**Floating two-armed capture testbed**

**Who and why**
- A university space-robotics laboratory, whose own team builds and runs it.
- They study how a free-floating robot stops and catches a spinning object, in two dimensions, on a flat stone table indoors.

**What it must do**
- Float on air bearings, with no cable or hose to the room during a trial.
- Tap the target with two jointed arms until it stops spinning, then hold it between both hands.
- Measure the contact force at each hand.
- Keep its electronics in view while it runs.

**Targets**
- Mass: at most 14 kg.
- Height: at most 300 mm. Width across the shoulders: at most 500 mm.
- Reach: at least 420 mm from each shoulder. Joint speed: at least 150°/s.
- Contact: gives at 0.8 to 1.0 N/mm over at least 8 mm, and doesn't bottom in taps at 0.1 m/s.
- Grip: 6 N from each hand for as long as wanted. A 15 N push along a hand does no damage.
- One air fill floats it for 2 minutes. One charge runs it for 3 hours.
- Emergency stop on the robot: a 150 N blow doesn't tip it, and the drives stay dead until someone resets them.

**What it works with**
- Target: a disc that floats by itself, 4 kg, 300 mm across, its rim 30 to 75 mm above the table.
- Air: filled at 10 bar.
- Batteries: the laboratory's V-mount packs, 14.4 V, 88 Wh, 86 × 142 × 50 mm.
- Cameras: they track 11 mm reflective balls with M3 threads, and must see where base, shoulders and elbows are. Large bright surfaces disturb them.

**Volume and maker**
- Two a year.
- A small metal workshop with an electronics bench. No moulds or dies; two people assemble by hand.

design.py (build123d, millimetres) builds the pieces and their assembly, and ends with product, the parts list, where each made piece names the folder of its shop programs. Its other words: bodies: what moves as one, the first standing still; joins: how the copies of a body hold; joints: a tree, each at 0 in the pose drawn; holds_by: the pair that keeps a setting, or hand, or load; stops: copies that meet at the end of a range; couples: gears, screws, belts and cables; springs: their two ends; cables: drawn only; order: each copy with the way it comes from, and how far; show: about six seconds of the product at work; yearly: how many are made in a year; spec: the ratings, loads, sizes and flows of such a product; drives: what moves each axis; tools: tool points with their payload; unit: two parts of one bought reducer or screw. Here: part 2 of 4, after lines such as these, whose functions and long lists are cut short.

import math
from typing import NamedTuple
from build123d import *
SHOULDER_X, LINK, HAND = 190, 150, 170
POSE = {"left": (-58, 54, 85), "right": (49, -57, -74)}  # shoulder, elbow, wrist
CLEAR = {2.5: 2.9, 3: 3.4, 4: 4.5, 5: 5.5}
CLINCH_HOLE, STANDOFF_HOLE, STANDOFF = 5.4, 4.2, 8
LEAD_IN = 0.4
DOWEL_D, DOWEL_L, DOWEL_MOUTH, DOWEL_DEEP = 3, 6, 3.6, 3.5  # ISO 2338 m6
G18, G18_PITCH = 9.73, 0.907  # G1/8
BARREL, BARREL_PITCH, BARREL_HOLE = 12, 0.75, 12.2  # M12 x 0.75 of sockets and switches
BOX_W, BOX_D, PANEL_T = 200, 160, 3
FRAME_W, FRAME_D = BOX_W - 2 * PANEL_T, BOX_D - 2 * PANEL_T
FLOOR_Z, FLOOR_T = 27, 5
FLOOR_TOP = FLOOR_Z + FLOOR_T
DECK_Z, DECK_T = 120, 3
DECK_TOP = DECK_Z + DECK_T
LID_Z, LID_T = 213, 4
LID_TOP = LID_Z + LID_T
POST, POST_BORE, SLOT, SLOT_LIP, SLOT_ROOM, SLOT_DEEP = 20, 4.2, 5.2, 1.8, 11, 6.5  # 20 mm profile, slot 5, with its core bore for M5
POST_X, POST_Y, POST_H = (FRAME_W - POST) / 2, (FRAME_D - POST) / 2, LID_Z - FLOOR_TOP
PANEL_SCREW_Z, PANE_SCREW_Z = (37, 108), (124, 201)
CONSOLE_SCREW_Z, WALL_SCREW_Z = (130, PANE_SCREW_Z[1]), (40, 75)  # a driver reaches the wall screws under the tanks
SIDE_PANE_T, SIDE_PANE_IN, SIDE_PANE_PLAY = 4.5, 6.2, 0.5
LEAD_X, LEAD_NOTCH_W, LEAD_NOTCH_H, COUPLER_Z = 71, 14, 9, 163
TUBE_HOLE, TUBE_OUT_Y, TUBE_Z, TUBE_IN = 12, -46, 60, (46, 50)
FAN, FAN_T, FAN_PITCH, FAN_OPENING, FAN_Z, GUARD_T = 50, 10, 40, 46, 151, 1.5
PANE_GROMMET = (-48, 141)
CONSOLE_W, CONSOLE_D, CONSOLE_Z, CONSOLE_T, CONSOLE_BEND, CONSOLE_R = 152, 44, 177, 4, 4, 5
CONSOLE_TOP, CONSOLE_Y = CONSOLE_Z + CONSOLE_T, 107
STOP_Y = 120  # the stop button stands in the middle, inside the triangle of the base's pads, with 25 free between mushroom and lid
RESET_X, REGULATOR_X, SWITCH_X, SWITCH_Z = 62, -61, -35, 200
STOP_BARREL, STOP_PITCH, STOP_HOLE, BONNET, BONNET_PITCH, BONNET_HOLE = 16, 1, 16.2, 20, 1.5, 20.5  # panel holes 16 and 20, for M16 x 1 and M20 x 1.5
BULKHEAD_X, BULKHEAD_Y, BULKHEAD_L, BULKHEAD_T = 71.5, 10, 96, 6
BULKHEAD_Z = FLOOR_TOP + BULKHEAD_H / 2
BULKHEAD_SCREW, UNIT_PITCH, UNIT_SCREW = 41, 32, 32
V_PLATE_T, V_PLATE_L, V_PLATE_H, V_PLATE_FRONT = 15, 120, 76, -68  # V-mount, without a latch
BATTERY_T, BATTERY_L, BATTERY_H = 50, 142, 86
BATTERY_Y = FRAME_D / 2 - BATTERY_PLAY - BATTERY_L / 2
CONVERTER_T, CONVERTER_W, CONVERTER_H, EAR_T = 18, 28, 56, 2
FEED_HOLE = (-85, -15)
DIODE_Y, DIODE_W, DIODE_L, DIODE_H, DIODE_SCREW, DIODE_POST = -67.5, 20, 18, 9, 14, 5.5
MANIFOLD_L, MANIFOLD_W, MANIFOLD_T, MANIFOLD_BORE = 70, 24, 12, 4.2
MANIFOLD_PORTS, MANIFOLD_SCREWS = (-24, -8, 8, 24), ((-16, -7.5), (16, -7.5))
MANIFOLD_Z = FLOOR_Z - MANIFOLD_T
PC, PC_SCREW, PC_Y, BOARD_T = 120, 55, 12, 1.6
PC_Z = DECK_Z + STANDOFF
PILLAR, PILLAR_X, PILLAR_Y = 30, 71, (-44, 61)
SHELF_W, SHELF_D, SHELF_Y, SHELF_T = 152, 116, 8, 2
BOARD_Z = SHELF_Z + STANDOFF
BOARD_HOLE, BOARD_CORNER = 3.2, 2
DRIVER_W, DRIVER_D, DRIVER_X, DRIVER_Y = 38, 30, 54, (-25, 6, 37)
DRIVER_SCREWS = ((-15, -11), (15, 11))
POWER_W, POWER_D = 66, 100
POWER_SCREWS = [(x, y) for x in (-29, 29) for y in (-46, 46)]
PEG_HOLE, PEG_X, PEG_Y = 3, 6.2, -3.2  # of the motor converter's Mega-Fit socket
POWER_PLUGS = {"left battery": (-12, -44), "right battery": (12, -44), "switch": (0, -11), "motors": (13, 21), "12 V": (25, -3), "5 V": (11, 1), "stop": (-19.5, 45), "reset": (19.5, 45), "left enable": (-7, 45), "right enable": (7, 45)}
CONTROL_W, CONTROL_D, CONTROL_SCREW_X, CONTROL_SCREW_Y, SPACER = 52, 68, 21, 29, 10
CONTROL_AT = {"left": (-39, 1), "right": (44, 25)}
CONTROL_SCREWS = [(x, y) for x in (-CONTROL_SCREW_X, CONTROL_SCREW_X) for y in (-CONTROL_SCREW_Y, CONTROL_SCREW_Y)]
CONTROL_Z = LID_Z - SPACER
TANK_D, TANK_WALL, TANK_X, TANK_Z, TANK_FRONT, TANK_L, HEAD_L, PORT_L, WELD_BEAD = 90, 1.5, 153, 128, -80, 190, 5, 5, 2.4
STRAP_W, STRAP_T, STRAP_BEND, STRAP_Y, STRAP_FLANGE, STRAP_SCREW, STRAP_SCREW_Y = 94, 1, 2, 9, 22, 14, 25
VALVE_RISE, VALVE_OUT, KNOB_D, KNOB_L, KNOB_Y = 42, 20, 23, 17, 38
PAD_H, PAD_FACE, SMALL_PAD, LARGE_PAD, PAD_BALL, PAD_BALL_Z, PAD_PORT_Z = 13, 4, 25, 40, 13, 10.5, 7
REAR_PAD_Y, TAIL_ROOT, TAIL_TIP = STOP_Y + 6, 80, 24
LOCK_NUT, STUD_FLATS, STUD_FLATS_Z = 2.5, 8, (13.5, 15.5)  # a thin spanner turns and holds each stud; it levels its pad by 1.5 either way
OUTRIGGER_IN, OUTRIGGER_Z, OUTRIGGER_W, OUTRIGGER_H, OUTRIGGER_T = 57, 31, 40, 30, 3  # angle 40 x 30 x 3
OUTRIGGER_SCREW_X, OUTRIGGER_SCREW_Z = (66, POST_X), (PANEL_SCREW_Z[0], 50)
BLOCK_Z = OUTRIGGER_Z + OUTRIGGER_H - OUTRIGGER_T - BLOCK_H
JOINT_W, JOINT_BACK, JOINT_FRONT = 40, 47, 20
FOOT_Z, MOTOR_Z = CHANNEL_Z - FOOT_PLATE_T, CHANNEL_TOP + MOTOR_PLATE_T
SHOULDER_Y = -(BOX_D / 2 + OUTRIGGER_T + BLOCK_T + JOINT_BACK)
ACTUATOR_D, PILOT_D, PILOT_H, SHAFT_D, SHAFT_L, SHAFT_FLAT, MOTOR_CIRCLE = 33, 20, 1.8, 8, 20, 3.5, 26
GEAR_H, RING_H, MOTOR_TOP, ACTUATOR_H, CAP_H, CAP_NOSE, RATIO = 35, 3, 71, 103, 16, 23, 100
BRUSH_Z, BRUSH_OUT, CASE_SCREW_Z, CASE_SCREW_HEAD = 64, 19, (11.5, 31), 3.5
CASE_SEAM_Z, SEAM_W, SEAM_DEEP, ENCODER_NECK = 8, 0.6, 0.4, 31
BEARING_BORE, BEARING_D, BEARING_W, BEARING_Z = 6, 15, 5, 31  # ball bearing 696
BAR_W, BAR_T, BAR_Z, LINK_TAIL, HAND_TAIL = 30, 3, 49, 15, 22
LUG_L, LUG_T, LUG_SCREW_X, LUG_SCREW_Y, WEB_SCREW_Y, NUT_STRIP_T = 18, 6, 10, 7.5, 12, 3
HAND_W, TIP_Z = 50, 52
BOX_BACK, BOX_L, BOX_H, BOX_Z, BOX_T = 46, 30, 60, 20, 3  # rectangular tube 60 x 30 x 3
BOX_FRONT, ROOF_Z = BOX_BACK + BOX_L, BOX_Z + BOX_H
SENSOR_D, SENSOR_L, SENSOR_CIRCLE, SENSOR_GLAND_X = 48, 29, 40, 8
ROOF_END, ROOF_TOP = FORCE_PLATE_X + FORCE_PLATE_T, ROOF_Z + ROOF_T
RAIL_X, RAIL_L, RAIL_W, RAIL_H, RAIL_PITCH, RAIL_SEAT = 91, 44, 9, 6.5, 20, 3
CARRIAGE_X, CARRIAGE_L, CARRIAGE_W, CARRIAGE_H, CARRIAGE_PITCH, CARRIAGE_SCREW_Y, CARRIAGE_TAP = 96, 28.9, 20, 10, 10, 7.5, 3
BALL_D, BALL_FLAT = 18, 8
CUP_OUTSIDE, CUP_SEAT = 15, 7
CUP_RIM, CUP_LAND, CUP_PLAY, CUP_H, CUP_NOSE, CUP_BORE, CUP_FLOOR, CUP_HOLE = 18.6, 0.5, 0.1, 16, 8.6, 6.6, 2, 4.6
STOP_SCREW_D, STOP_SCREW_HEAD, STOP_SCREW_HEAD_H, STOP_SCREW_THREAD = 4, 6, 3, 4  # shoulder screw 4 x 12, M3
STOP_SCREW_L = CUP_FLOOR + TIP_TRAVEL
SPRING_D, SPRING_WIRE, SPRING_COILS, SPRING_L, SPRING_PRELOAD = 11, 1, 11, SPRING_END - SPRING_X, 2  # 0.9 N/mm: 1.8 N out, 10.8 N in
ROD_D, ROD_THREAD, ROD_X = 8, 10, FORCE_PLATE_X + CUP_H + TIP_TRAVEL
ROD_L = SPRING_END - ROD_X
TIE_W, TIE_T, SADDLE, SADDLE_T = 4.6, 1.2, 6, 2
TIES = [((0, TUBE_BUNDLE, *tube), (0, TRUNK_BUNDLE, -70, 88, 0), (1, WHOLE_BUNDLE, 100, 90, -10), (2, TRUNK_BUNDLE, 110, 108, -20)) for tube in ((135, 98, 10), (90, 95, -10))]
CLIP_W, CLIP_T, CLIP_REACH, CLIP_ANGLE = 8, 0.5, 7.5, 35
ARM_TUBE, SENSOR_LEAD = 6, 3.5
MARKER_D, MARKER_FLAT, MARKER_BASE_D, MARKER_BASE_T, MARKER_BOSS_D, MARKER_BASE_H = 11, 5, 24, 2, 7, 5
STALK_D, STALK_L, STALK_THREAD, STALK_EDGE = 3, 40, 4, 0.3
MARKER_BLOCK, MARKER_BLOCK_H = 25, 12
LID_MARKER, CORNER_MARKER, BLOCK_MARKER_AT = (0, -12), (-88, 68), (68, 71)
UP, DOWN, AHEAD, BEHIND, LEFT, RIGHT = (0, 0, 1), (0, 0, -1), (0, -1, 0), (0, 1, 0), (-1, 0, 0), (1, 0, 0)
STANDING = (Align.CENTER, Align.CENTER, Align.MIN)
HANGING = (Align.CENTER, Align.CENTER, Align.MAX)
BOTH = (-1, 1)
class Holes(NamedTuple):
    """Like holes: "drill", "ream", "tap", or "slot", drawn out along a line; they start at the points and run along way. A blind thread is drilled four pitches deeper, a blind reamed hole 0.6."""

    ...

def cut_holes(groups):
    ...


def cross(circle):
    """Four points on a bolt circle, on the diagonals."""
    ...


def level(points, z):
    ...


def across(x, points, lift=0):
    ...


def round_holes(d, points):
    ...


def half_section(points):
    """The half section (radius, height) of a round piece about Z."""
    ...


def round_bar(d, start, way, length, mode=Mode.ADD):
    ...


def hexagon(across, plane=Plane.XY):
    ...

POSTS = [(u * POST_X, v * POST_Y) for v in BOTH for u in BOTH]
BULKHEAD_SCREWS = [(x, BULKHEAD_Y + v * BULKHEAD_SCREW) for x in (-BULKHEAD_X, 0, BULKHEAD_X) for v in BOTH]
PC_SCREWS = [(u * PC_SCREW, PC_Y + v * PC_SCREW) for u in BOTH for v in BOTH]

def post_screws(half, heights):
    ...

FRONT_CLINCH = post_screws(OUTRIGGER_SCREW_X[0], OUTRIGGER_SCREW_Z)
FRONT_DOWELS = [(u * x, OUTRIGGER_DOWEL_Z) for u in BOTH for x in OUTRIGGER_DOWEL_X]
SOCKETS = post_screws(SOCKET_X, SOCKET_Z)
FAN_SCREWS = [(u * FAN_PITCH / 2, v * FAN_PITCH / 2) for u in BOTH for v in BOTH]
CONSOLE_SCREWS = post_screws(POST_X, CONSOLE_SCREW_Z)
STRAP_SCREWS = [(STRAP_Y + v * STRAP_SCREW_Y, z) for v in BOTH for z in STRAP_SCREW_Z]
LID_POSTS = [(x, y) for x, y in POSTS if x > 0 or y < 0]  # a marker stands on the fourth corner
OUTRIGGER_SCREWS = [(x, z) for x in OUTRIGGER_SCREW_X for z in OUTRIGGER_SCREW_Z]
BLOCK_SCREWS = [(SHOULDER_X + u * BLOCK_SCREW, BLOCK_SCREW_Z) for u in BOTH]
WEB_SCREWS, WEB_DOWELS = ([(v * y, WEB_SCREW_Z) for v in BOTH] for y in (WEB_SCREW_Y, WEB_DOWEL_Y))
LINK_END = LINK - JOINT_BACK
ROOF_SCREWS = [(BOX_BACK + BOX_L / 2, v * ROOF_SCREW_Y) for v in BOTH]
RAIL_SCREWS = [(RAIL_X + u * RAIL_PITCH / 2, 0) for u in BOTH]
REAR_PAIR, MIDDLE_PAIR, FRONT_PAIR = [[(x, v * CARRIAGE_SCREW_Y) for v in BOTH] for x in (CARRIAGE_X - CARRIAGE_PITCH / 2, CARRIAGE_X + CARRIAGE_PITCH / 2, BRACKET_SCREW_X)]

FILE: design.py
def make_spring_cup():
    """Its rim is caught between sensor and force plate. Its nose stands inside the spring: the rod meets it at the end of the stroke, the stop screw's head at rest."""
    r, rim, nose, bore, hole, c = (CUP_OUTSIDE - CUP_PLAY) / 2, CUP_RIM / 2 - CUP_LAND, CUP_NOSE / 2, CUP_BORE / 2, CUP_HOLE / 2, LEAD_IN
    with BuildPart() as cup:
        revolve(half_section([(bore + c, 0), (rim, 0), (rim, CUP_LAND), (r, CUP_LAND + rim - r), (r, CUP_SEAT - c), (r - c, CUP_SEAT), (nose, CUP_SEAT), (nose, CUP_H - c), (nose - c, CUP_H),
                              (hole, CUP_H), (hole, CUP_H - CUP_FLOOR), (bore, CUP_H - CUP_FLOOR), (bore, c)]))
    return cup.part


ROD_RELIEF, ROD_RELIEF_D, ROD_EDGE = 1.5, 3, 0.2
ROD_HOLES = [Holes("drill", 2.5, [(ROD_D / 2, 0, -ROD_L / 2)], LEFT, ROD_D)]  # for a pin, while ball and stop screw are tightened
ROD_TAP = Holes("tap", 3, [(0, 0, -ROD_L)], UP, STOP_SCREW_THREAD + 2, True)


def make_tip_rod():
    """Guides the spring and carries the stop screw; z = 0 is the shoulder on the bracket."""
    r, relief, c = ROD_D / 2, ROD_RELIEF_D / 2, ROD_EDGE
    with BuildPart() as rod:
        revolve(half_section([(0, -ROD_L), (r - c, -ROD_L), (r, c - ROD_L), (r, -c), (r - c, 0), (relief, 0), (relief, ROD_RELIEF), (2, ROD_RELIEF), (2, ROD_THREAD - 0.5), (1.5, ROD_THREAD), (0, ROD_THREAD)]))
        cut_holes([*ROD_HOLES, ROD_TAP])
    return rod.part


def make_tip_spring():
    with BuildPart() as spring:
        Cylinder(SPRING_D / 2, SPRING_L, align=STANDING)
        Hole(SPRING_D / 2 - SPRING_WIRE)
    return spring.part


BALL_HOLE = Holes("tap", 4, [(0, 0, -BALL_FLAT)], UP, 9, True)


def make_tip_ball():
    with BuildPart() as ball:
        Sphere(BALL_D / 2)
        split(bisect_by=Plane.XY.offset(-BALL_FLAT))
        cut_holes([BALL_HOLE])
    return ball.part


# ================================================================ markers
def make_marker_base():
    r, boss = MARKER_BASE_D / 2, MARKER_BOSS_D / 2
    with BuildPart() as base:
        revolve(half_section([(1.5, 0), (r, 0), (r, MARKER_BASE_T - 1), (r - 1, MARKER_BASE_T), (boss, MARKER_BASE_T), (boss - 1, MARKER_BASE_H), (1.5, MARKER_BASE_H)]))
    return base.part


def make_marker_stalk():
    with BuildPart() as stalk:
        Cylinder(STALK_D / 2, STALK_L, align=STANDING)
        chamfer(stalk.edges().filter_by(GeomType.CIRCLE), STALK_EDGE)
    return stalk.part


def make_marker_block():
    with BuildPart() as block:
        Box(MARKER_BLOCK, MARKER_BLOCK, MARKER_BLOCK_H, align=STANDING)
    return block.part


# ================================================================ boards
def board(width, depth, screws, pegs=()):
    with BuildPart() as part:
        with BuildSketch():
            RectangleRounded(width, depth, BOARD_CORNER)
            round_holes(BOARD_HOLE, screws)
            if pegs:
                round_holes(PEG_HOLE, pegs)
        extrude(amount=BOARD_T)
    return part.part


def make_driver_board():
    return board(DRIVER_W, DRIVER_D, DRIVER_SCREWS)


def make_control_board():
    return board(CONTROL_W, CONTROL_D, CONTROL_SCREWS)


def make_power_board():
    x, y = POWER_PLUGS["motors"]
    return board(POWER_W, POWER_D, POWER_SCREWS, [(x + u * PEG_X, y + PEG_Y) for u in BOTH])


# ================================================================ bought: servo actuator; z = 0 is its mounting face
# Its teeth and windings aren't drawn
ROTOR_D, CUP_D, CUP_WALL, CUP_Z, SPLINE_Z, SHAFT_BEARING = 3, 20.8, 0.4, 13, (27, 33), 16


def cut_seam(z):
    with BuildSketch(Plane.XZ) as groove:
        with Locations((ACTUATOR_D / 2, z)):
            Rectangle(2 * SEAM_DEEP, SEAM_W)
    revolve(groove.sketch, mode=Mode.SUBTRACT)


def make_gear_housing():
    """With the circular spline near its top, the seam of the bearing flange, and the heads of the sunk screws that hold that flange and the motor."""
    r, bore, room, spline = ACTUATOR_D / 2, SHAFT_BEARING / 2, CUP_D / 2 + 1.5, CUP_D / 2 + 0.2
    with BuildPart() as housing:
        revolve(half_section([(SHAFT_D / 2 + 0.5, -PILOT_H), (PILOT_D / 2 - 0.3, -PILOT_H), (PILOT_D / 2, 0.3 - PILOT_H), (PILOT_D / 2, 0), (r, 0), (r, GEAR_H), (room, GEAR_H), (room, SPLINE_Z[1]),
                              (spline, SPLINE_Z[1]), (spline, SPLINE_Z[0]), (room, SPLINE_Z[0]), (room, CUP_Z - 1), (bore, CUP_Z - 1), (bore, 0), (SHAFT_D / 2 + 0.5, 0)]))
        cut_holes([Holes("drill", 3, level(cross(MOTOR_CIRCLE), 0), UP, 6)])
        cut_seam(CASE_SEAM_Z)
        with BuildSketch(*[Plane((x, y, z), z_dir=(x, y, 0)) for x, y in cross(ACTUATOR_D) for z in CASE_SCREW_Z]):
            Circle(CASE_SCREW_HEAD / 2 + 0.3)
            Circle(CASE_SCREW_HEAD / 2, mode=Mode.SUBTRACT)
            RegularPolygon(0.65, 6, major_radius=False)
        extrude(amount=-0.8, mode=Mode.SUBTRACT)
    return housing.part


def make_shaft_bearings():
    """Two 688 bearings and their spacer."""
    with BuildPart() as pair:
        bore, r = SHAFT_D / 2 + 0.03, SHAFT_BEARING / 2
        revolve(half_section([(bore, 0), (r, 0), (r, 12), (bore, 12), (bore, 7), (r - 1, 7), (r - 1, 5), (bore, 5)]))
    return pair.part


def make_flexspline():
    """The toothed cup with the output shaft."""
    r, shaft, end = CUP_D / 2, SHAFT_D / 2, -PILOT_H - SHAFT_L
    with BuildPart() as cup:
        revolve(half_section([(0, end), (shaft - 0.4, end), (shaft, end + 0.4), (shaft, CUP_Z), (r, CUP_Z), (r, SPLINE_Z[1]), (r - CUP_WALL, SPLINE_Z[1]), (r - CUP_WALL, CUP_Z + 1), (5, CUP_Z + 1), (5, CUP_Z + 3), (0, CUP_Z + 3)]))
        with Locations((-SHAFT_FLAT, 0, end)):
            Box(1, SHAFT_D, SHAFT_L - 3, align=(Align.MAX, Align.CENTER, Align.MIN), mode=Mode.SUBTRACT)
    return cup.part


def make_motor_flange():
    with BuildPart() as flange:
        with Locations((0, 0, GEAR_H)):
            Cylinder(ACTUATOR_D / 2, RING_H, align=STANDING)
        Hole(ROTOR_D / 2 + 0.03)
        cut_seam(GEAR_H + RING_H / 2)
    return flange.part


def make_motor_stator():
    """Can, two magnets, two brushes and the end shield with its bearing."""
    r, low = ACTUATOR_D / 2 - 0.25, GEAR_H + RING_H
    with BuildPart() as stator:
        revolve(half_section([(r - 1.5, low), (r, low), (r, MOTOR_TOP - 13), (r + 1, MOTOR_TOP - 13), (r + 1, MOTOR_TOP), (ROTOR_D / 2 + 0.03, MOTOR_TOP), (ROTOR_D / 2 + 0.03, MOTOR_TOP - 3), (r - 1.5, MOTOR_TOP - 3)]))
        with BuildSketch(Plane.XY.offset(low + 2)):
            Circle(r - 1)
            Circle(10.5, mode=Mode.SUBTRACT)
            Rectangle(ACTUATOR_D, 8, mode=Mode.SUBTRACT)
        extrude(amount=18)
        for v in BOTH:
            round_bar(3, (v * 3.6, 0, BRUSH_Z), (v, 0, 0), r - 4)
            round_bar(9, (v * (r - 1), 0, BRUSH_Z), (v, 0, 0), BRUSH_OUT - r + 1)
    return stator.part


def make_motor_rotor():
    """From below: wave generator, armature, commutator, code disc."""
    steps = [(CUP_D / 2 - CUP_WALL - 0.1, *SPLINE_Z), (10, 41, 58), (3.5, 60, 67), (13, 90, 90.6)]
    with BuildPart() as rotor:
        round_bar(ROTOR_D, (0, 0, SPLINE_Z[0] - 1), UP, ACTUATOR_H - SPLINE_Z[0] - 8)
        for r, low, high in steps:
            round_bar(2 * r, (0, 0, low), UP, high - low)
    return rotor.part


def make_encoder():
    """Neck and cap; the reader straddles the disc under the nose, where the cable leaves."""
    r, low = ACTUATOR_D / 2, ACTUATOR_H - CAP_H
    with BuildPart() as cap:
        round_bar(ENCODER_NECK, (0, 0, MOTOR_TOP), UP, ACTUATOR_H - MOTOR_TOP)
        with BuildSketch(Plane.XY.offset(low)):
            Circle(r + 1)
            RectangleRounded(CAP_NOSE, 22, 5, align=(Align.MIN, Align.CENTER))
        extrude(amount=CAP_H)
        fillet(cap.edges().group_by(Axis.Z)[-1], 1.5)
        round_bar(ENCODER_NECK - 3, (0, 0, MOTOR_TOP), UP, ACTUATOR_H - MOTOR_TOP - 2, Mode.SUBTRACT)
        with Locations((13, 0, 88.5), (13, 0, 92.5)):
            Box(7, 8, 2)
        with BuildSketch(Plane.XY.offset(ACTUATOR_H)):  # the heads of the cap's two screws
            with Locations(*[(0, v * 14, 0) for v in BOTH]):
                Circle(1.9)
                Circle(1.5, mode=Mode.SUBTRACT)
                Rectangle(0.5, 2)
                Rectangle(2, 0.5)
        extrude(amount=-1, mode=Mode.SUBTRACT)
    return cap.part


def make_bearing_ring(bore, outside):
    with BuildPart() as ring:
        Cylinder(outside / 2, BEARING_W, align=STANDING)
        Hole(bore / 2)
    return ring.part


def rail_section(start, play):
    with BuildSketch(Plane.YZ.offset(start)) as section:
        Rectangle(RAIL_W + 2 * play, RAIL_H + play, align=(Align.CENTER, Align.MIN))
        with Locations(*[(v * (RAIL_W / 2 + play), RAIL_H - 2) for v in BOTH]):
            Circle(0.8, mode=Mode.SUBTRACT)
    return section.sketch


def make_rail():
    with BuildPart() as rail:
        extrude(rail_section(RAIL_X - RAIL_L / 2, 0), RAIL_L, dir=RIGHT)
        with Locations(*level(RAIL_SCREWS, RAIL_H)):
            CounterBoreHole(1.75, 3, RAIL_H - RAIL_SEAT)
    return rail.part


def make_carriage():
    """Steel body between two end caps."""
    with BuildPart() as carriage:
        with Locations((CARRIAGE_X, 0, 2)):
            Box(CARRIAGE_L - 10, CARRIAGE_W, CARRIAGE_H - 2, align=STANDING)
            Box(CARRIAGE_L, CARRIAGE_W - 0.6, CARRIAGE_H - 2.3, align=STANDING)
        extrude(rail_section(CARRIAGE_X - CARRIAGE_L, 0.03), 2 * CARRIAGE_L, dir=RIGHT, mode=Mode.SUBTRACT)
        cut_holes([Holes("drill", 3, level(REAR_PAIR + MIDDLE_PAIR, CARRIAGE_H), DOWN, CARRIAGE_TAP)])
    return carriage.part


def make_force_sensor():
    """Along Z from its base; the groove parts the base from the measuring flange."""
    r = SENSOR_D / 2
    with BuildPart() as sensor:
        revolve(half_section([(0, 0), (r, 0), (r, 20), (r - 1, 20), (r - 1, 21), (r, 21), (r, SENSOR_L), (0, SENSOR_L)]))
        round_bar(6, (0, r - 1, SENSOR_GLAND_X), BEHIND, 4)
        cut_holes([Holes("drill", 3, level(cross(SENSOR_CIRCLE), z), way, 6) for z, way in ((0, UP), (SENSOR_L, DOWN))])
    return sensor.part


# ================================================================ bought: air parts
def make_pad_body(d, port):
    """The port on +x feeds the chamber above the porous face; the socket holds the stud's ball."""
    r = d / 2
    with BuildPart() as pad:
        revolve(half_section([(r - 1.5, 0.2), (r, 0.2), (r, PAD_H - 2.5), (r - 2.5, PAD_H), (0, PAD_H), (0, 3.5), (r - 3, 3.5), (r - 3, 3), (r - 1.5, 3)]))
        with Locations((0, 0, PAD_BALL_Z)):
            Sphere(PAD_BALL / 2, mode=Mode.SUBTRACT)
        with Locations((r - 0.5, 0, 0)):
            Box(1, d, PAD_H, align=(Align.MIN, Align.CENTER, Align.MIN), mode=Mode.SUBTRACT)
        round_bar(port, (r, 0, PAD_PORT_Z), LEFT, 5, Mode.SUBTRACT)
        round_bar(1.5, (r - 4.2, 0, PAD_PORT_Z), DOWN, PAD_FACE, Mode.SUBTRACT)
    return pad.part


def make_pad_face(d):
    with BuildPart() as face:
        Cylinder(d / 2 - 1.5, 3, align=STANDING)
    return face.part


def make_ball_stud(top):
    low, high = STUD_FLATS_Z
    with BuildPart() as stud:
        with Locations((0, 0, PAD_BALL_Z)):
            Sphere(PAD_BALL / 2)
        split(bisect_by=Plane.XY.offset(low), keep=Keep.BOTTOM)
        extrude(hexagon(STUD_FLATS, Plane.XY.offset(low)), high - low)
        round_bar(5, (0, 0, high), UP, top - high)
    return stud.part


def make_tank_shell():
    with BuildPart() as shell:
        round_bar(TANK_D, (0, 0, HEAD_L), UP, TANK_L - 2 * HEAD_L)
        Hole(TANK_D / 2 - TANK_WALL)
    return shell.part


def make_tank_head():
    """A flat head with a knuckle, the bead of its weld, and a G1/8 boss."""
    r = TANK_D / 2
    with BuildPart() as head:
        Cylinder(r, HEAD_L, align=STANDING)
        fillet(head.edges().group_by(Axis.Z)[0], 3)
        with Locations((0, 0, HEAD_L - WELD_BEAD / 2 - 0.1)):
            Torus(r - 0.2, WELD_BEAD / 2)
        round_bar(TANK_D - 2 * TANK_WALL, (0, 0, 3), UP, HEAD_L, Mode.SUBTRACT)
        round_bar(20, (0, 0, 0), DOWN, PORT_L)
        Hole(G18 / 2)
    return head.part


def make_fitting(thread, tube, length):
    """Straight push-in fitting; the thread points to -z."""
    with BuildPart() as fitting:
        extrude(hexagon(tube + 4), 4)
        Cylinder(tube / 2 + 2, length, align=STANDING)
        Cylinder(thread / 2, 3.5, align=HANGING)
        Hole(thread / 4)
        round_bar(tube + 0.1, (0, 0, length), DOWN, length - 5, Mode.SUBTRACT)
    return fitting.part


ELBOW_RISE, ELBOW_L = 10, 19


def make_elbow(thread, reach):
    """Push-in elbow for 6 mm tube, locked as it is tightened; the thread points to -z, the tube leaves along +x."""
    with BuildPart() as elbow:
        extrude(hexagon(thread + 4), 4)
        Cylinder(thread / 2, reach, align=HANGING)
        Cylinder(4.5, ELBOW_RISE, align=STANDING)
        round_bar(10.5, (-3.5, 0, ELBOW_RISE), RIGHT, ELBOW_L + 3.5)
        round_bar(2.5, (0, 0, ELBOW_RISE), DOWN, ELBOW_RISE + reach, Mode.SUBTRACT)
        round_bar(3, (-2, 0, ELBOW_RISE), RIGHT, ELBOW_L, Mode.SUBTRACT)
        round_bar(6.1, (ELBOW_L, 0, ELBOW_RISE), LEFT, 12, Mode.SUBTRACT)
    return elbow.part


VALVE_Z, VALVE_BODY = 15, 16


def make_hand_valve():
    """Screwed into the tank along -z. Air rises along +y past the gauge to the plug, and leaves along -x."""
    with BuildPart() as valve:
        Cylinder(G18 / 2, 7, align=HANGING)
        extrude(hexagon(14), 7)
        with Locations((0, -8, VALVE_Z)):
            Box(VALVE_BODY, VALVE_RISE + 14, VALVE_BODY, align=(Align.CENTER, Align.MIN, Align.CENTER))
        round_bar(13, (0, VALVE_RISE, VALVE_Z - 8), UP, 30)
        extrude(hexagon(14, Plane((0, VALVE_RISE, VALVE_Z + 14))), 6)
        round_bar(26, (0, 6, VALVE_Z + 8), UP, 10)
        round_bar(9, (0, VALVE_RISE, VALVE_Z), LEFT, VALVE_OUT)
        round_bar(3, (0, 0, VALVE_Z + 1.5), DOWN, VALVE_Z + 9, Mode.SUBTRACT)
        round_bar(2.8, (0, 0, VALVE_Z), BEHIND, VALVE_RISE, Mode.SUBTRACT)
        round_bar(2.8, (0, VALVE_RISE, VALVE_Z), LEFT, VALVE_OUT, Mode.SUBTRACT)
        round_bar(4.1, (-VALVE_OUT, VALVE_RISE, VALVE_Z), RIGHT, 9, Mode.SUBTRACT)
        round_bar(8, (0, VALVE_RISE, VALVE_Z - 5), UP, 30, Mode.SUBTRACT)
    return valve.part


def make_valve_knob():
    """The plug with its angled passage, and the fluted knob."""
    with BuildPart() as knob:
        round_bar(7.96, (0, 0, VALVE_Z - 5), UP, KNOB_Y + 5)
        with BuildSketch(Plane.XY.offset(VALVE_Z + KNOB_Y)):
            Circle(KNOB_D / 2)
            with PolarLocations(KNOB_D / 2 + 0.8, 10):
                Circle(2.2, mode=Mode.SUBTRACT)
        extrude(amount=KNOB_L - 2)
        round_bar(KNOB_D - 5, (0, 0, VALVE_Z + KNOB_Y), UP, KNOB_L)
        round_bar(2.8, (0, 2, VALVE_Z), AHEAD, 7, Mode.SUBTRACT)
        round_bar(2.6, (0, 0, VALVE_Z), LEFT, 5, Mode.SUBTRACT)
    return knob.part


def make_fill_valve():  # check valve with a coupling nipple, and the relief valve at its side
    with BuildPart() as valve:
        Cylinder(G18 / 2, 7, align=HANGING)
        extrude(hexagon(17), 20)
        round_bar(8, (0, 0, 20), UP, 14)
        round_bar(11, (0, 0, 11), AHEAD, 26)
        round_bar(3, (0, 0, -7), UP, 25, Mode.SUBTRACT)
    return valve.part


def make_grommet(panel, hole=TUBE_HOLE, inside=7):
    r, lip, bore = hole / 2, hole / 2 + 1.2, inside / 2
    with BuildPart() as grommet:
        revolve(half_section([(bore + 1, -2), (r - 0.5, -2), (lip, -0.5), (lip, 0), (r, 0), (r, panel), (lip, panel), (lip, panel + 0.5), (r - 0.5, panel + 2), (bore + 1, panel + 2), (bore, panel), (bore, 0)]))
    return grommet.part


REGULATOR_BODY, REGULATOR_PORT_Z, REGULATOR_IN, REGULATOR_OUT, REGULATOR_DROP, BONNET_L = 22, -10, 22, 18, 14, 10


def make_regulator():  # hangs under the console by its bonnet: knob above, gauge behind, clear bowl and drain below
    outlet = (REGULATOR_OUT, 0, REGULATOR_PORT_Z - REGULATOR_DROP)
    with BuildPart() as unit:
        Box(REGULATOR_BODY, REGULATOR_BODY, -2 * REGULATOR_PORT_Z, align=HANGING)
        Cylinder(BONNET / 2, BONNET_L, align=STANDING)
        with BuildSketch(Plane.XY.offset(BONNET_L)):
            Circle(8.5)
            with PolarLocations(9.5, 8):
                Circle(2, mode=Mode.SUBTRACT)
        extrude(amount=16)
        round_bar(19, (0, 0, 0), DOWN, 46)
        round_bar(6, (0, 0, -46), DOWN, 6)
        round_bar(8, (0, 0, -13), BEHIND, 14)
        round_bar(23, (0, 14, -13), BEHIND, 10)
        round_bar(9, (-REGULATOR_IN, 0, REGULATOR_PORT_Z), RIGHT, REGULATOR_IN + REGULATOR_OUT)
        round_bar(10, outlet, UP, REGULATOR_DROP + 6)
        round_bar(2.5, (-REGULATOR_IN, 0, REGULATOR_PORT_Z), RIGHT, REGULATOR_IN + REGULATOR_OUT, Mode.SUBTRACT)
        round_bar(4.1, (-REGULATOR_IN, 0, REGULATOR_PORT_Z), RIGHT, 9, Mode.SUBTRACT)
        round_bar(4.1, outlet, UP, REGULATOR_DROP + 2, Mode.SUBTRACT)
    return unit.part


# ================================================================ bought: electrics
V_SCREWS = [(-UNIT_PITCH, UNIT_SCREW), (UNIT_PITCH, UNIT_SCREW), (0, -UNIT_SCREW)]
V_NOSE, V_HEEL, V_L, V_DEEP, V_STOP, V_MOUTH, V_SEAT = 14, 34, 40, 4, -15, 48, 4.8
CONTACT_L, CONTACT_W, CONTACT_H = 12, 28, 6
V_WEDGE = [(V_STOP, V_NOSE), (V_STOP + V_L, V_HEEL)]
PIN_D, PIN_Y, PIN_Z, PIN_START, PIN_L = 2.5, 7, CONTACT_H / 2, V_PLATE_FRONT - 2, 22


def dovetail(x, width, play=0):
    half = width / 2 + play
    with BuildSketch(Plane.YZ.offset(x)) as section:
        Polygon((-half - 3, -V_DEEP - play), (half + 3, -V_DEEP - play), (half, 0), (-half, 0), align=None)
    return section.sketch


def pin_holes():
    for v in BOTH:
        round_bar(PIN_D, (PIN_START, v * PIN_Y, PIN_Z), RIGHT, PIN_L + 1, Mode.SUBTRACT)


def make_battery_plate():  # the V opens to the rear, and lifts the pack off the floor before it meets the contacts; z = 0 is the face that the pack lies on
    with BuildPart() as plate:
        with Locations((V_PLATE_FRONT, 0, 0)):
            Box(V_PLATE_L, V_PLATE_H, V_PLATE_T, align=(Align.MIN, Align.CENTER, Align.MAX))
            Box(CONTACT_L, CONTACT_W, CONTACT_H, align=(Align.MIN, Align.CENTER, Align.MIN))
        loft([dovetail(x, width, 0.1) for x, width in (*V_WEDGE, (V_PLATE_FRONT + V_PLATE_L, V_MOUTH))], ruled=True, mode=Mode.SUBTRACT)
        with Locations(*V_SCREWS):
            CounterBoreHole(CLEAR[3] / 2, 3, V_PLATE_T - V_SEAT)
        pin_holes()
    return plate.part


def make_battery_contact():
    with BuildPart() as pin:
        Cylinder(PIN_D / 2, PIN_L, align=STANDING)
        chamfer(pin.edges().group_by(Axis.Z)[-1], 0.5)
    return pin.part


BATTERY_END = BATTERY_Y - BULKHEAD_Y + BATTERY_L / 2


def make_battery():
    with BuildPart() as pack:
        with Locations((BATTERY_END, 0, 0)):
            Box(BATTERY_L, BATTERY_H, BATTERY_T, align=(Align.MAX, Align.CENTER, Align.MIN))
        fillet(pack.edges().filter_by(Axis.X), 5)
        loft([dovetail(x, width) for x, width in V_WEDGE], ruled=True)
        with Locations((V_PLATE_FRONT + CONTACT_L + 0.5, 0, 0)):
            Box(BATTERY_L, CONTACT_W + 4, CONTACT_H + 1, align=(Align.MAX, Align.CENTER, Align.MIN), mode=Mode.SUBTRACT)
        pin_holes()
    return pack.part


def make_pull_loop():  # lies folded flat behind the pack
    with BuildPart() as loop:
        with BuildSketch(Plane.XZ):
            SlotOverall(40, 2.8, rotation=90, align=(Align.CENTER, Align.MAX))
            offset(amount=-0.8, mode=Mode.SUBTRACT)
        extrude(amount=10, both=True)
    return loop.part


def make_converter():
    with BuildPart() as unit:
        with BuildSketch():
            RectangleRounded(CONVERTER_W, 2 * UNIT_SCREW + 10, 3)
            round_holes(CLEAR[3], [(0, v * UNIT_SCREW) for v in BOTH])
        extrude(amount=EAR_T)
        Box(CONVERTER_W, CONVERTER_H, CONVERTER_T, align=STANDING)
        with Locations((0, 0, CONVERTER_T)):
            with GridLocations(5, 0, 5, 1):
                Box(2.5, CONVERTER_H, 6, mode=Mode.SUBTRACT)
    return unit.part


def make_diode_module():  # one input and one output for each pack, so that neither charges the other
    with BuildPart() as unit:
        with BuildSketch():
            SlotOverall(2 * DIODE_SCREW + 7, 7)
            round_holes(CLEAR[3], [(u * DIODE_SCREW, 0) for u in BOTH])
        extrude(amount=EAR_T)
        Box(DIODE_W, DIODE_L, DIODE_H - 2, align=STANDING)
        with GridLocations(2 * DIODE_POST, 2 * DIODE_POST, 2, 2):
            Cylinder(2, DIODE_H, align=STANDING)
    return unit.part


def make_slot_guard(length, width):  # rubber edging for a cable slot in the deck
    wall, lip = 0.8, 1.2
    with BuildPart() as guard:
        for grow, low, high in ((2 * lip, -wall, 0), (0, 0, DECK_T), (2 * lip, DECK_T, DECK_T + wall)):
            with BuildSketch(Plane.XY.offset(low)):
                SlotOverall(length + grow, width + grow)
                SlotOverall(length - 2 * wall, width - 2 * wall, mode=Mode.SUBTRACT)
            extrude(amount=high - low)
    return guard.part


PC_PORT_H, PC_PORT_X, PC_JACK_Y, PC_FAN_PLUG = 9, (-38, -14, 14, 38), 30, (48, 40)
USB_W, USB_T, USB_IN, JACK_D, JACK_IN, PLUG_GRIP = 12, 4.5, 9, 5.5, 9, 0.02  # USB type A; barrel jack 5.5 x 2.1; the sockets' springs grip the plugs
PC_PLUG_OUT, PC_PLUG_LEAD, PC_PLUG_RISE, USB_BODY, BRIDGE_RISE = 14, 8.5, 12, 16, 10
USB_PORTS = [Plane((x, -PC / 2, BOARD_T + PC_PORT_H / 2), x_dir=RIGHT, z_dir=AHEAD).location for x in PC_PORT_X]
PC_JACK = Plane((PC / 2, PC_JACK_Y, BOARD_T + PC_PORT_H / 2), x_dir=UP, z_dir=RIGHT).location

def make_computer():  # USB sockets along the front edge, the 12 V jack on the right, the fan's header behind it
    with BuildPart() as pc:
        with BuildSketch():
            RectangleRounded(PC, PC, 3)
            round_holes(BOARD_HOLE, [(x, y - PC_Y) for x, y in PC_SCREWS])
        extrude(amount=BOARD_T)
        with Locations(*USB_PORTS, PC_JACK):
            Box(PC_PORT_H, PC_PORT_H, 14, align=HANGING)
        with Locations(*USB_PORTS):
            Box(USB_W + 2, PC_PORT_H, 14, align=HANGING)
            Box(USB_W, USB_T, USB_IN, align=HANGING, mode=Mode.SUBTRACT)
        with Locations(PC_JACK):
            Hole(JACK_D / 2, JACK_IN)
        with Locations((*PC_FAN_PLUG, BOARD_T)):
            Box(8, 5, 6, align=STANDING)
    return pc.part


def make_computer_plug(usb):  # angled: its lead leaves along +y
    with BuildPart() as plug:
        if usb:
            Box(USB_W, USB_T + PLUG_GRIP, USB_IN, align=HANGING)
        else:
            Cylinder((JACK_D + PLUG_GRIP) / 2, JACK_IN, align=HANGING)
        with BuildSketch():
            RectangleRounded(USB_BODY if usb else 9, 9, 2)
        extrude(amount=PC_PLUG_OUT)
        round_bar(6, (0, 0, PC_PLUG_LEAD), BEHIND, PC_PLUG_RISE)
    return plug.part


def make_serial_adapter():  # an angled USB plug whose taller moulding holds the bridge to a control board's UART
    with BuildPart() as adapter:
        add(make_computer_plug(True))
        with BuildSketch():
            RectangleRounded(USB_BODY, BRIDGE_RISE, 2, align=(Align.CENTER, Align.MIN))
        extrude(amount=PC_PLUG_OUT)
    return adapter.part


FAN_HUB, FAN_MOTOR_T, FAN_SPINDLE, FAN_BLADES = 24, 2, 3, 7


def make_fan_frame():  # the air leaves toward -z
    with BuildPart() as frame:
        with BuildSketch():
            RectangleRounded(FAN, FAN, 4)
            Circle(FAN / 2 - 1, mode=Mode.SUBTRACT)
            round_holes(CLEAR[3], FAN_SCREWS)
        extrude(amount=FAN_T)
        with BuildSketch():
            Circle(FAN_HUB / 2)
            for angle in (0, 90):
                Rectangle(FAN - 1, 2, rotation=angle)
            Circle(FAN_SPINDLE / 2 + 0.03, mode=Mode.SUBTRACT)
        extrude(amount=FAN_MOTOR_T)
    return frame.part


def make_fan_wheel():
    with BuildPart() as wheel:
        Cylinder(FAN_SPINDLE / 2, FAN_T / 2, align=STANDING)
        round_bar(FAN_HUB, (0, 0, FAN_MOTOR_T + 0.5), UP, FAN_T - FAN_MOTOR_T - 1)
        with Locations((0, 0, (FAN_T + FAN_MOTOR_T) / 2)):
            with PolarLocations(FAN_HUB / 2 + 4.5, FAN_BLADES):
                Box(13, 8, 0.8, rotation=(40, 0, 0))
    return wheel.part


def make_fan_guard():
    with BuildPart() as guard:
        with BuildSketch():
            for r in (23, 17.5, 12, 6.5):
                Circle(r + GUARD_T / 2)
                Circle(r - GUARD_T / 2, mode=Mode.SUBTRACT)
            for angle in (45, 135):
                Rectangle(FAN_PITCH * math.sqrt(2), GUARD_T, rotation=angle)
            with Locations(*FAN_SCREWS):
                Circle(3.2)
            round_holes(CLEAR[3], FAN_SCREWS)
        extrude(amount=GUARD_T)
    return guard.part


def make_computer_cooler():
    with BuildPart() as cooler:
        with Locations((0, 15, BOARD_T)):
            Box(80, 80, 18, align=STANDING)
        with Locations((0, 15, BOARD_T + 18)):
            with GridLocations(6, 0, 13, 1):
                Box(4, 80, 28, mode=Mode.SUBTRACT)
    return cooler.part


def make_radio():
    with BuildPart() as card:
        with Locations((-50, 10, BOARD_T)):
            Box(16, 30, 4, align=STANDING)
    return card.part


SOCKET_T, PLUG_L, PLUG_DROP, BARREL_L = 5, 22, 3, 10
ENCODER_TONGUE, SENSOR_TONGUE = (10, 5), (7, 6.5)  # neither plug enters the other's socket


def make_panel_socket(tongue=ENCODER_TONGUE):
    with BuildPart() as socket:
        Box(22, 15, SOCKET_T, align=STANDING)
        Cylinder(BARREL / 2, BARREL_L, align=HANGING)
        with Locations((0, -PLUG_DROP, 1)):
            Box(*tongue, SOCKET_T, align=STANDING, mode=Mode.SUBTRACT)
    return socket.part


def make_panel_plug(tongue=ENCODER_TONGUE):
    with BuildPart() as plug:
        with Locations((0, -PLUG_DROP, 1)):
            Box(*tongue, SOCKET_T, align=STANDING)
        with BuildSketch(Plane((0, -PLUG_DROP, SOCKET_T))):
            RectangleRounded(14, 9, 2)
        extrude(amount=PLUG_L - SOCKET_T)
    return plug.part


COUPLER_L, COUPLER_T = 26, 10


def make_motor_coupler():
    with BuildPart() as pair:
        Box(16, COUPLER_L, COUPLER_T, align=STANDING)
        with Locations((0, 0, COUPLER_T)):
            Box(5, 12, 2, align=STANDING)
    return pair.part


SWITCH_DEEP, STOP_DEEP, RESET_DEEP = 14, 28, 20


def make_main_switch():  # z = 0 is the inside of the pane
    with BuildPart() as switch:
        Cylinder(BARREL / 2, BARREL_L, align=STANDING)
        Box(20, 15, SWITCH_DEEP, align=HANGING)
        round_bar(4, (0, 0, BARREL_L), UP, 15)
        fillet(switch.edges().group_by(Axis.Z)[-1], 1.5)
    return switch.part


def make_button(barrel, deep, head, stem, high):  # z = 0 is the top of the console; its stroke isn't drawn
    with BuildPart() as button:
        Cylinder(barrel / 2, BARREL_L, align=HANGING)
        Cylinder(barrel / 2 - 1, deep, align=HANGING)
        Cylinder(barrel / 2 + 2, 2, align=STANDING)
        Cylinder(barrel / 2 - 2, stem, align=STANDING)
        round_bar(head, (0, 0, stem), UP, high - stem)
        fillet(button.edges().group_by(Axis.Z)[-1], head / 8)
    return button.part


CAPACITOR_D, CAPACITOR_T, CAPACITOR_R, CAPACITOR_LIFT, CAPACITOR_LEG = 10, 4, 25, 12, 0.6


def capacitor_leg(w):
    """Points and directions, from the disc round the motor to a brush cap."""
    return [((0, CAPACITOR_R, CAPACITOR_LIFT), (w, 0, 0)), ((w * 23, 6, 2), (w * 0.2, -1, -0.3)), ((w * BRUSH_OUT, 0, 0), (-w, 0, 0))]


def make_capacitor():
    """About the motor's axis; z = 0 is the height of the brushes."""
    with BuildPart() as capacitor:
        round_bar(CAPACITOR_D, (0, CAPACITOR_R - CAPACITOR_T / 2, CAPACITOR_LIFT), BEHIND, CAPACITOR_T)
        fillet(capacitor.edges().filter_by(GeomType.CIRCLE), 1.8)
        for w in BOTH:
            points, ways = zip(*capacitor_leg(w))
            with BuildLine() as leg:
                Spline(*points, tangents=ways)
            with BuildSketch(Plane(leg.line @ 1, z_dir=ways[-1])):
                Circle(CAPACITOR_LEG / 2)
            sweep(path=leg.line)
            round_bar(4 * CAPACITOR_LEG, points[-1], (w, 0, 0), CAPACITOR_LEG)  # the leg ends in a flat eye, for the solder
    return capacitor.part


def make_marker_ball():
    with BuildPart() as ball:
        Sphere(MARKER_D / 2)
        split(bisect_by=Plane.XY.offset(-MARKER_FLAT))
        round_bar(3, (0, 0, -MARKER_FLAT), UP, STALK_THREAD, Mode.SUBTRACT)
    return ball.part


# ================================================================ bought: fasteners
HEADS = {"ISO4762": {2.5: (4.5, 2.5, 2), 3: (5.5, 3, 2.5), 4: (7, 4, 3), 5: (8.5, 5, 4)}, "ISO7380": {4: (7.6, 2.2, 2.5)}, "ISO7045": {3: (5.6, 2.4, 0)},
         "ISO10642": {2.5: (5.6, 1.55, 1.5), 3: (6.72, 1.86, 2), 5: (11.2, 3.1, 3)}, "ISO4026": {3: (3, 0, 1.5), 4: (4, 0, 2)}}  # across, high, key


def make_screw(name):
    standard, size = name.split(" M")
    d, length = map(float, size.split("x"))
    head, high, key = HEADS[standard][d]
    r, h, tip = d / 2, head / 2, 0.12 * d
    top, crown = {"ISO4762": (high, [(r, 0), (h, 0), (h, 0.9 * high), (0.9 * h, high)]), "ISO10642": (0, [(r, -high), (h, 0)]), "ISO4026": (0, [(r, 0)]),
                  "ISO7380": (high, [(r, 0), (h, 0), (h, 0.15 * high), (0.8 * h, 0.62 * high), (0.45 * h, high)]), "ISO7045": (high, [(r, 0), (h, 0), (h, 0.45 * high), (0.85 * h, 0.8 * high), (0.55 * h, high)])}[standard]
    with BuildPart() as screw:
        revolve(half_section([(0, -length), (r - tip, -length), (r, tip - length), *crown, (0, top)]))
        if key:
            extrude(hexagon(key, Plane.XY.offset(top)), -0.42 * d, mode=Mode.SUBTRACT)
        else:
            with Locations((0, 0, top)):
                Box(d, 0.7, 1.4, align=HANGING, mode=Mode.SUBTRACT)
                Box(0.7, d, 1.4, align=HANGING, mode=Mode.SUBTRACT)
    return screw.part


def make_nut(d, flats, high):
    with BuildPart() as nut:
        extrude(hexagon(flats), high)
        Hole(d / 2)
    return nut.part


def make_dowel():
    with BuildPart() as pin:
        Cylinder(DOWEL_D / 2, DOWEL_L, align=STANDING)
        chamfer(pin.edges().filter_by(GeomType.CIRCLE), 0.3)
    return pin.part


def make_stop_screw():
    with BuildPart() as screw:
        Cylinder(STOP_SCREW_HEAD / 2, STOP_SCREW_HEAD_H, align=STANDING)
        Cylinder(STOP_SCREW_D / 2, STOP_SCREW_L, align=HANGING)
        Cylinder(1.5, STOP_SCREW_L + STOP_SCREW_THREAD, align=HANGING)
        extrude(hexagon(2, Plane.XY.offset(STOP_SCREW_HEAD_H)), -1.8, mode=Mode.SUBTRACT)
    return screw.part


THUMB_L, THUMB_COLLAR = 8, 6


def make_thumb_screw():  # DIN 464
    with BuildPart() as screw:
        Cylinder(2, THUMB_L, align=HANGING)
        Cylinder(4, THUMB_COLLAR, align=STANDING)
        with BuildSketch(Plane.XY.offset(THUMB_COLLAR)):
            Circle(8)
            with PolarLocations(8.4, 18):
                Circle(0.8, mode=Mode.SUBTRACT)
        extrude(amount=3.5)
    return screw.part


def make_clinch_nut():
    with BuildPart() as nut:
        revolve(half_section([(2, -0.9), (CLINCH_HOLE / 2, -0.9), (CLINCH_HOLE / 2, 0), (3.95, 0), (3.95, 2), (2, 2)]))
    return nut.part


def make_standoff():
    with BuildPart() as standoff:
        Cylinder(STANDOFF_HOLE / 2, STANDOFF, align=STANDING)
        Hole(1.5)
    return standoff.part


def make_pillar():
    with BuildPart() as pillar:
        extrude(hexagon(5.5), PILLAR)
        Cylinder(1.5, 5, align=HANGING)
        round_bar(3, (0, 0, PILLAR), DOWN, 8, Mode.SUBTRACT)
    return pillar.part


SLOT_NUT_TOP, SLOT_NUT_LOW = 0.6, 5.2


def make_slot_nut():
    """z = 0 is the post's face; the slot runs along y."""
    half = [(SLOT / 2 - 0.2, -SLOT_NUT_TOP), (SLOT / 2 - 0.2, -SLOT_LIP), (5, -SLOT_LIP), (5, -3.4), (3.2, -SLOT_NUT_LOW)]
    with BuildPart() as nut:
        with BuildSketch(Plane.XZ):
            Polygon(*half[::-1], *[(-x, z) for x, z in half], align=None)
        extrude(amount=4.5, both=True)
        Hole(2)
    return nut.part


def make_actuator_tie():  # its head is the saddle, toward +x, on which the loom's tie turns in notches
    with BuildPart() as tie:
        Cylinder(ACTUATOR_D / 2 + TIE_T, TIE_W)
        Box(ACTUATOR_D / 2 + SADDLE_T, SADDLE, SADDLE, align=(Align.MIN, Align.CENTER, Align.CENTER))
        Cylinder(ACTUATOR_D / 2, SADDLE, mode=Mode.SUBTRACT)
    return tie.part


def make_loom_tie(bundle):  # its foot, toward -x, sits on the saddle
    with BuildPart() as tie:
        with BuildSketch():
            Circle(bundle / 2 + TIE_T)
            Rectangle(bundle / 2 + TIE_T, SADDLE, align=(Align.MAX, Align.CENTER))
            Circle(bundle / 2, mode=Mode.SUBTRACT)
        extrude(amount=TIE_W / 2, both=True)
    return tie.part


CLIP_EYE = (0, CLIP_REACH, SENSOR_LEAD / 2 + CLIP_T)


def make_lead_clip():  # about its screw; the lead runs along x
    with BuildPart() as clip:
        with BuildSketch():
            Circle(CLIP_W / 2)
            Rectangle(CLIP_W, CLIP_REACH, align=(Align.CENTER, Align.MIN))
            Circle(CLEAR[4] / 2, mode=Mode.SUBTRACT)
        extrude(amount=2 * CLIP_T)
        with Locations(Plane(CLIP_EYE, z_dir=RIGHT)):
            Cylinder(SENSOR_LEAD / 2 + CLIP_T, CLIP_W)
            Cylinder(SENSOR_LEAD / 2, CLIP_W, mode=Mode.SUBTRACT)
    return clip.part


# ================================================================ places
def facing(point, z, x=None):
    """A place at the point with its Z along z."""
    return Plane(point, x_dir=x, z_dir=z).location


def spots(frames, points, z=UP):
    return [frame * facing(p, z) for frame in frames for p in points]


def arm_frames(side):
    """For shoulder, elbow and wrist: the frame of the side that stands, and of the link that it turns."""
    at, frames = Pos(SHOULDER_X * (1 if side == "right" else -1), SHOULDER_Y) * Rot(0, 0, -90), []
    for angle in POSE[side]:
        frames.append((at, at * Rot(0, 0, angle)))
        at = frames[-1][1] * Pos(LINK, 0)
    return frames


SIDES, AXES = ("left", "right"), ("shoulder", "elbow", "wrist")
FIXED, TURNED = zip(*arm_frames("left"), *arm_frames("right"))
SHOULDERS, ELBOWS, WRISTS, HANDS = FIXED[::3], FIXED[1::3], FIXED[2::3], TURNED[2::3]
BAR_ENDS = [at * Pos(BOX_BACK if k % 3 == 2 else LINK_END, 0) for k, at in enumerate(TURNED)]
NOSES = (90, -90, 0, -90, 90, 0)  # where each actuator's cables leave
ACTUATORS = [at * Pos(0, 0, MOTOR_Z) * Rot(0, 0, a) for at, a in zip(FIXED, NOSES)]
WORLD = [Pos()]
FRONT, REAR = facing((0, -FRAME_D / 2, 0), AHEAD, RIGHT), facing((0, FRAME_D / 2, 0), BEHIND, LEFT)
WALLS = [facing((x, 0, 0), RIGHT, BEHIND) for x in (-BOX_W / 2, FRAME_W / 2)]
TANKS = [facing((u * TANK_X, TANK_FRONT, TANK_Z), BEHIND, RIGHT) for u in BOTH]
TANK_PORT_Y = (TANK_FRONT - PORT_L, TANK_FRONT + TANK_L + PORT_L)
VALVE = facing((-TANK_X, TANK_PORT_Y[1], TANK_Z), BEHIND, LEFT)
V_PLATES = [facing((u * (BULKHEAD_T / 2 + V_PLATE_T), BULKHEAD_Y, BULKHEAD_Z), (u, 0, 0), BEHIND) for u in BOTH]
CONVERTERS = [facing((BULKHEAD_X + BULKHEAD_T / 2, BULKHEAD_Y + k * UNIT_PITCH, BULKHEAD_Z), RIGHT, BEHIND) for k in (-1, 0, 1)]
REGULATOR = Pos(REGULATOR_X, CONSOLE_Y, CONSOLE_Z)
MANIFOLD = Pos(0, TUBE_OUT_Y, MANIFOLD_Z)
SMALL_PADS = [Pos(x, y) * Rot(0, 0, 90 - 55 * -math.copysign(1, x)) for x, y in POSTS[:2]]
LARGE_PADS = [Pos(0, REAR_PAD_Y) * Rot(0, 0, -90), *[at * Rot(0, 0, u * 50) for at, u in zip(WRISTS, BOTH)]]
PAD_ELBOWS = [at * facing((LARGE_PAD / 2 - 0.5, 0, PAD_PORT_Z), RIGHT, (0, u, 0.2)) for at, u in zip(LARGE_PADS[1:], BOTH)]
TANK_ELBOWS = [facing((u * TANK_X, TANK_PORT_Y[0], TANK_Z), AHEAD, (-u, 0, -0.2)) for u in BOTH]
SENSORS = [at * facing((BOX_FRONT, 0, TIP_Z), RIGHT, (0, 0, -u)) for at, u in zip(HANDS, BOTH)]
CONTROLS = [facing((x, y, CONTROL_Z), DOWN, (u, 0, 0)) for (x, y), u in zip(CONTROL_AT.values(), BOTH)]
POWER = Pos(0, SHELF_Y, BOARD_Z)
COMPUTER = Pos(0, PC_Y, PC_Z)
PANEL_SOCKETS = [FRONT * Pos(x, z, PANEL_T) for x, z in SOCKETS]
MAIN_SWITCH, FAN_AT = REAR * Pos(-SWITCH_X, SWITCH_Z), REAR * Pos(0, FAN_Z, PANEL_T)
STOP_BUTTON, RESET_BUTTON = Pos(0, STOP_Y, CONSOLE_TOP), Pos(RESET_X, CONSOLE_Y, CONSOLE_TOP)
USB_PLUGS = [COMPUTER * at for at in USB_PORTS]
COUPLERS = [FRONT * Pos(u * LEAD_X, COUPLER_Z, PANEL_T) for u in BOTH]
CAP_TOP = MOTOR_Z + ACTUATOR_H
TALL_MARKERS = [Pos(*LID_MARKER, LID_TOP), FIXED[3] * Pos(0, 0, CAP_TOP), FIXED[1] * Pos(0, 0, CAP_TOP)]
BLOCK_MARKER = Pos(*BLOCK_MARKER_AT, LID_TOP)
LOW_MARKERS = [Pos(*CORNER_MARKER, LID_TOP), FIXED[0] * Pos(0, 0, CAP_TOP), FIXED[4] * Pos(0, 0, CAP_TOP), BLOCK_MARKER * Pos(0, 0, MARKER_BLOCK_H)]
STUD_OUT = 3.5  # the ball seats on its base before the stud bottoms
MARKER_STUDS = [at * Pos(0, 0, MARKER_BASE_H + STUD_OUT) for at in LOW_MARKERS]
STALKS = [at * Pos(0, 0, MARKER_BASE_H - STALK_THREAD) for at in TALL_MARKERS]
FRONT_NUTS = post_screws(POST_X, (*OUTRIGGER_SCREW_Z, PANEL_SCREW_Z[1], *PANE_SCREW_Z))
REAR_NUTS = post_screws(POST_X, PANEL_SCREW_Z) + CONSOLE_SCREWS
CAPACITOR_AT = ((1, 1), (1, -1), (-1, -1), (1, 1), (-1, 1), (1, -1))  # side of the motor; above or below the brushes
CAPACITORS = [at * Pos(0, 0, BRUSH_Z) * Rot(0, 0, 90 - 90 * v) * Rot(0, 90 - 90 * up, 0) for at, (v, up) in zip(ACTUATORS, CAPACITOR_AT)]
WALL_NUTS = [(u, y, z) for u in BOTH for y, z in post_screws(POST_Y, WALL_SCREW_Z)]


def along_hand(x, z=RIGHT):
    return [at * facing((x, 0, TIP_Z), z, UP) for at in HANDS]


def lifted(frames, z):
    return [at * Pos(0, 0, z) for at in frames]


def on_panel(panel, points, z=PANEL_T):
    return [panel * Pos(x, y, z) for x, y in points]


def tie_frames(s, joint, bundle, angle, z, slope):
    """Of the tie round the actuator, and of the tie round the loom, whose Z points down the arm."""
    turn = angle * BOTH[s]
    band = FIXED[3 * s + joint] * Pos(0, 0, z) * Rot(0, 0, turn)
    return band, band * Pos(ACTUATOR_D / 2 + SADDLE_T + TIE_T + bundle / 2, 0) * Rot(math.copysign(90 - slope, turn), 0, 0)


ACTUATOR_TIES, LOOM_TIES = zip(*[tie_frames(s, *tie) for s in range(2) for tie in TIES[s]])
STAYS = [at * Pos(0, 0, BAR_Z - NUT_STRIP_T / 2) * Rot(90 - 90 * u, 0, 0) * Pos(0, 0, -NUT_STRIP_T / 2) for at, u in zip(BAR_ENDS[1::3], BOTH)]
LEAD_CLIPS = [at * Pos(*screw, ROOF_TOP) * Rot(0, 0, 90 + u * (CLIP_ANGLE - 90)) for at, screw, u in zip(HANDS, ROOF_SCREWS, BOTH)]

# Every copy of every piece. Pieces of the arms run from the left shoulder to the right wrist.
AT = {
    "Floor plate": [Pos(0, 0, FLOOR_Z)],
    "Post": [Pos(x, y, FLOOR_TOP) for x, y in POSTS],
    "Post screw": spots(WORLD, level(POSTS[2:], FLOOR_Z), DOWN),
    "Post bolt": [Pos(x, y, FLOOR_Z) for x, y in POSTS[:2]],
    "Bulkhead": [facing((x - BULKHEAD_T / 2, BULKHEAD_Y, BULKHEAD_Z), RIGHT, BEHIND) for x in (-BULKHEAD_X, 0, BULKHEAD_X)],
    "Floor screw": spots(WORLD, level(BULKHEAD_SCREWS, FLOOR_Z), DOWN),
    "Deck": [Pos(0, 0, DECK_Z)],
    "Deck screw": spots(WORLD, level(BULKHEAD_SCREWS, DECK_TOP)),
    "Slot nut": on_panel(FRONT, FRONT_NUTS, 0) + on_panel(REAR, REAR_NUTS, 0) + [facing((u * FRAME_W / 2, y, z), (u, 0, 0), BEHIND) for u, y, z in WALL_NUTS],
    "Front panel": [FRONT],
    "Rear panel": [REAR],
    "Front pane": [FRONT],
    "Rear pane": [REAR],
    "Side wall": WALLS,
    "Side pane": [facing((u * POST_X - SIDE_PANE_T / 2, 0, 0), RIGHT, BEHIND) for u in BOTH],
    "Front screw": on_panel(FRONT, post_screws(POST_X, (PANEL_SCREW_Z[1], *PANE_SCREW_Z))),
    "Thumb screw": on_panel(REAR, post_screws(POST_X, PANEL_SCREW_Z)),
    "Console": [REAR * Pos(0, 0, PANEL_T)],
    "Console screw": on_panel(REAR, CONSOLE_SCREWS, PANEL_T + CONSOLE_T),
    "Wall screw": [facing((u * BOX_W / 2, y, z), (u, 0, 0)) for u, y, z in WALL_NUTS],
    "Panel clinch nut": spots([FRONT], level(FRONT_CLINCH, 0), DOWN) + [facing((u * FRAME_W / 2, y, z), (-u, 0, 0)) for u in BOTH for y, z in STRAP_SCREWS],
    "Lid": [Pos(0, 0, LID_Z)],
    "Lid screw": spots(WORLD, level(LID_POSTS, LID_TOP)),
    "Left outrigger": [Pos(0, -BOX_D / 2, OUTRIGGER_Z)],
    "Right outrigger": [Pos(0, -BOX_D / 2, OUTRIGGER_Z)],
    "Outrigger screw": on_panel(FRONT, [(u * x, z) for u in BOTH for x, z in OUTRIGGER_SCREWS], PANEL_T + OUTRIGGER_T),
    "Outrigger dowel": on_panel(FRONT, FRONT_DOWELS, 0),
    "Shoulder block": [at * Pos(-JOINT_BACK, 0, BLOCK_Z) for at in SHOULDERS],
    "Block screw": spots(WORLD, [(u * x, -BOX_D / 2, z) for u in BOTH for x, z in BLOCK_SCREWS], BEHIND),
    "Block dowel": spots(SHOULDERS, across(-JOINT_BACK - DOWEL_L / 2, WEB_DOWELS), RIGHT),
    # air
    "Tank shell": TANKS,
    "Tank head": [at * end for at in TANKS for end in (Pos(), Pos(0, 0, TANK_L) * Rot(180, 0, 0))],
    "Tank strap": [Pos(u * TANK_X, STRAP_Y, TANK_Z) * Rot(0, 0, 90 - 90 * u) for u in BOTH],
    "Tank cushion": [facing((u * BOX_W / 2, STRAP_Y, TANK_Z), (u, 0, 0), BEHIND) for u in BOTH],
    "Strap screw": [facing((u * (BOX_W / 2 + STRAP_T), y, z), (u, 0, 0)) for u in BOTH for y, z in STRAP_SCREWS],
    "Tank elbow": TANK_ELBOWS,
    "Hand valve": [VALVE],
    "Valve knob": [VALVE * Pos(0, VALVE_RISE)],
    "Fill valve": [facing((TANK_X, TANK_PORT_Y[1], TANK_Z), BEHIND, LEFT)],
    "Filter regulator": [REGULATOR],
    "Regulator nut": lifted([REGULATOR], CONSOLE_T),
    "Unit screw": spots(CONVERTERS, [(0, v * UNIT_SCREW, EAR_T) for v in BOTH]),
    "Wall grommet": spots(WALLS, level([(TUBE_OUT_Y, TUBE_Z), TUBE_IN], 0)),
    "Floor grommet": [Pos(*FEED_HOLE, FLOOR_Z)],
    "Pane grommet": on_panel(REAR, [PANE_GROMMET], 0),
    "Manifold": [MANIFOLD],
    "Manifold screw": spots([MANIFOLD], level(MANIFOLD_SCREWS, 0), DOWN),
    "Arm fitting": [MANIFOLD * facing((u * MANIFOLD_L / 2, 0, MANIFOLD_T / 2), (u, 0, 0), BEHIND) for u in BOTH],
    "Line fitting": [MANIFOLD * facing((x, MANIFOLD_W / 2, MANIFOLD_T / 2), BEHIND, RIGHT) for x in MANIFOLD_PORTS] + [LARGE_PADS[0] * facing((LARGE_PAD / 2 - 0.5, 0, PAD_PORT_Z), RIGHT, BEHIND)],
